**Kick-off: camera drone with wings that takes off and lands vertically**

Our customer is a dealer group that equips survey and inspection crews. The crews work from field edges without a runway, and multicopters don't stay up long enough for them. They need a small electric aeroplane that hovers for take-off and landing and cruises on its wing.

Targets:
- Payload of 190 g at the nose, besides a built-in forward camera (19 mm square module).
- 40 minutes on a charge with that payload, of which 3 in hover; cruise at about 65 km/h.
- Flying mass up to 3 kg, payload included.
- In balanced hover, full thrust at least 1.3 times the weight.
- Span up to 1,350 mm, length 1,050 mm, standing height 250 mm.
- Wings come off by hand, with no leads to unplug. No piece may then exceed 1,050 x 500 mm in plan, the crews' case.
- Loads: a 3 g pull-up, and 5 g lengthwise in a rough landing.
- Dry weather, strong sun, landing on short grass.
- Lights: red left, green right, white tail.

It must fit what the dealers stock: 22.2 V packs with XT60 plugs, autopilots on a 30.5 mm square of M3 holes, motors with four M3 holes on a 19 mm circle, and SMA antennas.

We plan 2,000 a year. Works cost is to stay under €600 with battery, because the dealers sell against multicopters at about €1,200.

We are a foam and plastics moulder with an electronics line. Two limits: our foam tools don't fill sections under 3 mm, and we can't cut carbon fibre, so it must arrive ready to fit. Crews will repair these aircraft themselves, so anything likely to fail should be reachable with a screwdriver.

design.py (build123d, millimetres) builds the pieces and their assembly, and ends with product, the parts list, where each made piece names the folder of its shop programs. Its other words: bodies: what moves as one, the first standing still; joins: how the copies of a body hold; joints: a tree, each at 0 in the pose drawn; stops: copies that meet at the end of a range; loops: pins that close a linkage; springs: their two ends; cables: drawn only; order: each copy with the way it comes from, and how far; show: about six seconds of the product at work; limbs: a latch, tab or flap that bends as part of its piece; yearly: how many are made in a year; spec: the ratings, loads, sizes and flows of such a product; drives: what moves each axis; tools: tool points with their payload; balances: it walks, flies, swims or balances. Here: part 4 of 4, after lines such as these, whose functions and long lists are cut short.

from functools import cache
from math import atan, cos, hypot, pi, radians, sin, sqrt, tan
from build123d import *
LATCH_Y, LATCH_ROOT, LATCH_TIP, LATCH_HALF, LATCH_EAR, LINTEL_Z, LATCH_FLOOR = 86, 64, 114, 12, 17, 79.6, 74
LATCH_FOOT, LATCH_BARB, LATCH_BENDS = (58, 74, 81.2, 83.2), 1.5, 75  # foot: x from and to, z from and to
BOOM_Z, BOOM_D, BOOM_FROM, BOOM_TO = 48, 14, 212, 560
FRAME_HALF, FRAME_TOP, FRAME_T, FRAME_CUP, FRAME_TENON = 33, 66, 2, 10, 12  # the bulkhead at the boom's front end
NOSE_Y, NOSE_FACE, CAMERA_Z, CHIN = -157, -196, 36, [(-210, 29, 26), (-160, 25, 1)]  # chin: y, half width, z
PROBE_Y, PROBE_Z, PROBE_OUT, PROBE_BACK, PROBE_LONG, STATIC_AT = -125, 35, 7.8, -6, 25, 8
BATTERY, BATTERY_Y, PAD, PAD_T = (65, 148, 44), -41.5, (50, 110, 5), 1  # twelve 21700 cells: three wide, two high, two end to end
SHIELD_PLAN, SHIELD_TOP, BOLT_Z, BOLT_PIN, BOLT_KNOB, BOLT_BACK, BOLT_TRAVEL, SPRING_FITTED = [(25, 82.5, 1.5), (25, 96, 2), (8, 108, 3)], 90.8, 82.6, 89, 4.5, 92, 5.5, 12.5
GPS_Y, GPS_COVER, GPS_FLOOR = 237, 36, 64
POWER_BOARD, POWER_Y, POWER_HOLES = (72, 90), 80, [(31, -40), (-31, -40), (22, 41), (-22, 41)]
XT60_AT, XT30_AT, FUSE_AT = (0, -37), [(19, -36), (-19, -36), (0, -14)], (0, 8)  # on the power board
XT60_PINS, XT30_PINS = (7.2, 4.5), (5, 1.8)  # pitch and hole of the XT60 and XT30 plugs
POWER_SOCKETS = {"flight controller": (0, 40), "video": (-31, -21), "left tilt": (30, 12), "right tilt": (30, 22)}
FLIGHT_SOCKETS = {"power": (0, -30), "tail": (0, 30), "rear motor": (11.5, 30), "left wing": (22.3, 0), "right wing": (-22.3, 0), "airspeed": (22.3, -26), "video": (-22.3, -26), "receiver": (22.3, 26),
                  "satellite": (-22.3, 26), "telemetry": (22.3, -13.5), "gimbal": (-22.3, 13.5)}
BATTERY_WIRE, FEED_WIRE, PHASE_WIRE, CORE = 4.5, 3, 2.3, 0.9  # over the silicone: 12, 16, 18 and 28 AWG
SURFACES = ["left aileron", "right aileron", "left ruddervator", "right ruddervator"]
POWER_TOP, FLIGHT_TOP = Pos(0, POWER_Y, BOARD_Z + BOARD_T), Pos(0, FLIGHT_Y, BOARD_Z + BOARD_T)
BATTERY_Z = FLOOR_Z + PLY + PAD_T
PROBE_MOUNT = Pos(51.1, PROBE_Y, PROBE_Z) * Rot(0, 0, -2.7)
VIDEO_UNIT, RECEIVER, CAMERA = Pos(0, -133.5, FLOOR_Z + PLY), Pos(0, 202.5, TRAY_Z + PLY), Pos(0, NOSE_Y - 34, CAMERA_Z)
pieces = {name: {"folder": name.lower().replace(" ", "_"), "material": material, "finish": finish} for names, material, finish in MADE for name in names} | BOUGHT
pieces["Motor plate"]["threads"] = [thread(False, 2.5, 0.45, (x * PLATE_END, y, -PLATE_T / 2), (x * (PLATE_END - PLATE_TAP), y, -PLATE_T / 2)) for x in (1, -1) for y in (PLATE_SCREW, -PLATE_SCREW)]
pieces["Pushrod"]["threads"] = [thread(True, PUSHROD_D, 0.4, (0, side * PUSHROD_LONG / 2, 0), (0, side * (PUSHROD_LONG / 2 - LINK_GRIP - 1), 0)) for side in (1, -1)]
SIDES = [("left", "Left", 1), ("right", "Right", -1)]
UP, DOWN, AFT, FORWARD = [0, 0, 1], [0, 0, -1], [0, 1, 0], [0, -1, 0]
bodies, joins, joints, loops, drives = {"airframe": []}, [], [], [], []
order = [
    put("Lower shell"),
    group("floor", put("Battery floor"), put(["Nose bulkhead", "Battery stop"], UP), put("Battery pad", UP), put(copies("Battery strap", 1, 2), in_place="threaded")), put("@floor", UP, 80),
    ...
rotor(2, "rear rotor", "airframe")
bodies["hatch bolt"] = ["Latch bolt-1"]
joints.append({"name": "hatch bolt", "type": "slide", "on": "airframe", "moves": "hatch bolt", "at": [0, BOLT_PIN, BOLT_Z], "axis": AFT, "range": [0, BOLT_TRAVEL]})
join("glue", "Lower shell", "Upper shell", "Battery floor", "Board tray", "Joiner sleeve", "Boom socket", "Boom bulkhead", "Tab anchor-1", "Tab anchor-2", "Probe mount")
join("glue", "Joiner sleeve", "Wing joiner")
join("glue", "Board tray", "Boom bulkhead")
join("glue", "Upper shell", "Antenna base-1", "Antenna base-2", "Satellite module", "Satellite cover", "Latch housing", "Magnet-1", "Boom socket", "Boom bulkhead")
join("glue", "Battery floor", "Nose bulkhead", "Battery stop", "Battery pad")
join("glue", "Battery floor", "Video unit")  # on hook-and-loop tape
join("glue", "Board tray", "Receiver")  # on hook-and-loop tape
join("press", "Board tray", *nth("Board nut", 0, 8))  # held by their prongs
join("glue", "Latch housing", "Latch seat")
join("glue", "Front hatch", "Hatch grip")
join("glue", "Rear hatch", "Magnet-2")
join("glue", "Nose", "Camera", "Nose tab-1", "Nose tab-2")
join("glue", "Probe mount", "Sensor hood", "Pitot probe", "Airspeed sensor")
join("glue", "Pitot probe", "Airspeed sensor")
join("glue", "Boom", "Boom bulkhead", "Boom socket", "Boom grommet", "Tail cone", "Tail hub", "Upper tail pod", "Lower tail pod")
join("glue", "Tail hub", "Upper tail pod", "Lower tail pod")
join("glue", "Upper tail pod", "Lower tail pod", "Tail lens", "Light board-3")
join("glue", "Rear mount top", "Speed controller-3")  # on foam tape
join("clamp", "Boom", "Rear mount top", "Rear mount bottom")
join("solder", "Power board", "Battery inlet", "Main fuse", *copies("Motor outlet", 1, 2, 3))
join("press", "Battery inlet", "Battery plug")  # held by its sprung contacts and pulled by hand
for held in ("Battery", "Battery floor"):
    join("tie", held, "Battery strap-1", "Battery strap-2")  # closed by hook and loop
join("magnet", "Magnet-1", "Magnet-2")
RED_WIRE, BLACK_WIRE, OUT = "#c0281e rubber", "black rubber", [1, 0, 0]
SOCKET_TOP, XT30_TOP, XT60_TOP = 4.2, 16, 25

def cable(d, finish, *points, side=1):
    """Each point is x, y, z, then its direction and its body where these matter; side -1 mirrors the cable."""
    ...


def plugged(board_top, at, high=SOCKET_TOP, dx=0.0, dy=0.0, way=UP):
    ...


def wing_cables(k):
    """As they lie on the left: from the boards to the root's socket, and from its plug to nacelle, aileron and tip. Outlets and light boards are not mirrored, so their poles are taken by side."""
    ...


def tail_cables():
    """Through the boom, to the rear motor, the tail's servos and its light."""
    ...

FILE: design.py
def fuselage_cables():
    plug_y, battery_top, pole = POWER_Y + XT60_AT[1], BATTERY_Z + BATTERY[2], XT60_PINS[0] / 2
    to_video = lambda z, y: [(-38.3, 20, z, FORWARD), (-38.3, -102, z, FORWARD), (-35, -119, z - 9), (-22, y, 19, OUT)]
    return [*[cable(BATTERY_WIRE, colour, (x, plug_y - 34, battery_top + BATTERY_WIRE / 2, [0, 1, 0.5]), (x, plug_y - 14, battery_top + 9.5, AFT), plugged(POWER_TOP, XT60_AT, XT60_TOP, x, way=DOWN))
              for colour, x in ((RED_WIRE, pole), (BLACK_WIRE, -pole))],
            cable(3, BLACK_WIRE, plugged(POWER_TOP, POWER_SOCKETS["flight controller"]), (8, 113, 45, [1, 0, 0.3]), (17, 124, 46, AFT), (9, 135, 45, [-1, 0, -0.3]), plugged(FLIGHT_TOP, FLIGHT_SOCKETS["power"], way=DOWN)),
            cable(1.6, RED_WIRE, plugged(POWER_TOP, POWER_SOCKETS["video"]), (-35, 48, 43, [-0.3, -1, 0]), *to_video(42, -129)),
            cable(1.4, BLACK_WIRE, plugged(FLIGHT_TOP, FLIGHT_SOCKETS["video"]), (-27, 119, 46, [-0.3, -1, 0]), *to_video(46, -136)),
            cable(1.4, BLACK_WIRE, (0, CAMERA.position.Y + 14, CAMERA_Z, AFT), (0, VIDEO_UNIT.position.Y - 15, 23, AFT)),
            cable(1.4, BLACK_WIRE, plugged(FLIGHT_TOP, FLIGHT_SOCKETS["receiver"]), (16, 196, 43, [-0.5, 1, 0]), (8, RECEIVER.position.Y + 2, RECEIVER.position.Z + 4, DOWN)),
            cable(1.6, BLACK_WIRE, plugged(FLIGHT_TOP, FLIGHT_SOCKETS["satellite"]), (-14, 196, 58), (-6, BOOM_FROM - 1, FRAME_TOP + 2, AFT), (-2.5, GPS_Y - 12.5, GPS_FLOOR + 2, AFT)),
            cable(1.2, BLACK_WIRE, plugged(FLIGHT_TOP, FLIGHT_SOCKETS["airspeed"]), (27, 119, 45, [0.3, -1, 0]), (38.3, 20, 42, FORWARD), (37.5, -95, 38, FORWARD), (35, PROBE_Y + 7, PROBE_Z, FORWARD),
                  (42, PROBE_Y, PROBE_Z, OUT), (*(PROBE_MOUNT * Pos(PROBE_OUT - 3.2, 0, 0)).position, OUT))]


ROTORS, FULL_THRUST = ("left rotor", "right rotor", "rear rotor"), 14
product = {
    "name": "Three-rotor tilting VTOL camera aeroplane",
    "yearly": 2000,
    "pieces": pieces,
    "bodies": bodies,
    "joins": joins,
    "joints": joints,
    "loops": loops,
    "stops": [{"joint": "hatch bolt", "at": at, "between": ["Latch bolt-1", "Latch housing-1"]} for at in (0, BOLT_TRAVEL)],
    "springs": [{"copy": "Latch spring-1", "from": ["hatch bolt", [0, BOLT_BACK, BOLT_Z + 3]], "to": ["airframe", [0, BOLT_BACK + SPRING_FITTED, BOLT_Z + 3]]}],

    "limbs": [{"name": f"{name} wing latch", "of": f"Wing latch-{k + 1}", "box": [[LATCH_BENDS, -21, LATCH_FLOOR], [LATCH_TIP + 1, 21, 90]], "at": [side * LATCH_BENDS, LATCH_Y, 85.5], "axis": [0, side, 0], "range": [0, 4.5]}
              for k, (name, _, side) in enumerate(SIDES)],
    "drives": drives,
    "tools": [{"on": "Camera-1", "at": [0, NOSE_FACE, CAMERA_Z], "payload_kg": 0.19}],
    "balances": True,
    # Rails: 22.2 V from the battery through 12 AWG leads, the XT60, the 80 A main fuse and the shunts: 59 A with all three motors at their rating, 87 A for seconds at their peak; the current sensor reads to 132 A.
    # From the power board's converters: 12 V 0.5 A (video), 6 V 3 A (tilt servos), 6 V 3 A (surface servos, across the flight controller on a plane) and 5 V 1 A (logic, lights).
    # Motors: each has a 45 A speed controller beside it, fed with 28 A at most by a 16 AWG pair from its XT30, red on the plus pole; three 18 AWG phase wires; and a pulse lead from the flight controller.
    # These wires are soldered to the controller's pads, which lie open when the nacelle or the rear mount is unscrewed.
    # Servos: each has its driver and its potentiometer inside, and a plug of its own; the pulse comes from the flight controller's wing or tail socket, as does the surface servos' 6 V;
    # each tilt servo has its 6 V from a socket of its own on the power board. Every core has its own pole in the wing's plug. The lead between the two boards is a reversed one, pole 1 to pole 10.
    # Satellite module, airspeed sensor, receiver and video unit have a socket each on the flight controller, and two are spare for a telemetry radio and the gimbal; the camera and both antennas hang on the video unit.
    # The receiver's arming channel stops the motors, and pulling the battery's plug cuts everything. Leads of several cores inside the fuselage are drawn as one cable
    "cables": [*fuselage_cables(), *wing_cables(0), *wing_cables(1), *tail_cables()],
    "order": order,
    "show": [{"light": True, "seconds": 0.3},
             {"move": {name: 1080 for name in ROTORS}, "seconds": 0.8, "steady": True},
             {"move": {"left tilt": 10, "right tilt": -10, **{name: 2160 for name in ROTORS}}, "seconds": 0.8, "steady": True},
             {"move": {"left tilt": 90, "right tilt": 90, **{name: 3960 for name in ROTORS}}, "seconds": 1.4, "steady": True},
             {"move": {"left aileron": 22, "right aileron": -28, "left ruddervator": 28, "right ruddervator": 28, **{name: 5040 for name in ROTORS[:2]}}, "seconds": 0.8, "steady": True},
             {"move": {"left aileron": -28, "right aileron": 22, "left ruddervator": -20, "right ruddervator": -20, **{name: 6120 for name in ROTORS[:2]}}, "seconds": 0.8, "steady": True},
             {"move": {"left tilt": 0, "right tilt": 0, **{name: 0 for name in SURFACES}, **{name: 7920 for name in ROTORS[:2]}, "rear rotor": 5760}, "seconds": 1.4, "steady": True}],
    "spec": {"size": [1200, 917, 198], "grams": 2310, "volts": 22.2, "mates": [["Flight controller-1", "holes 30.5"], ["Motor plate-1", "PCD 19"]],
             "loads": [{"on": f"Motor stator-{n}", "newtons": FULL_THRUST, "way": UP} for n in (1, 2, 3)]},
}
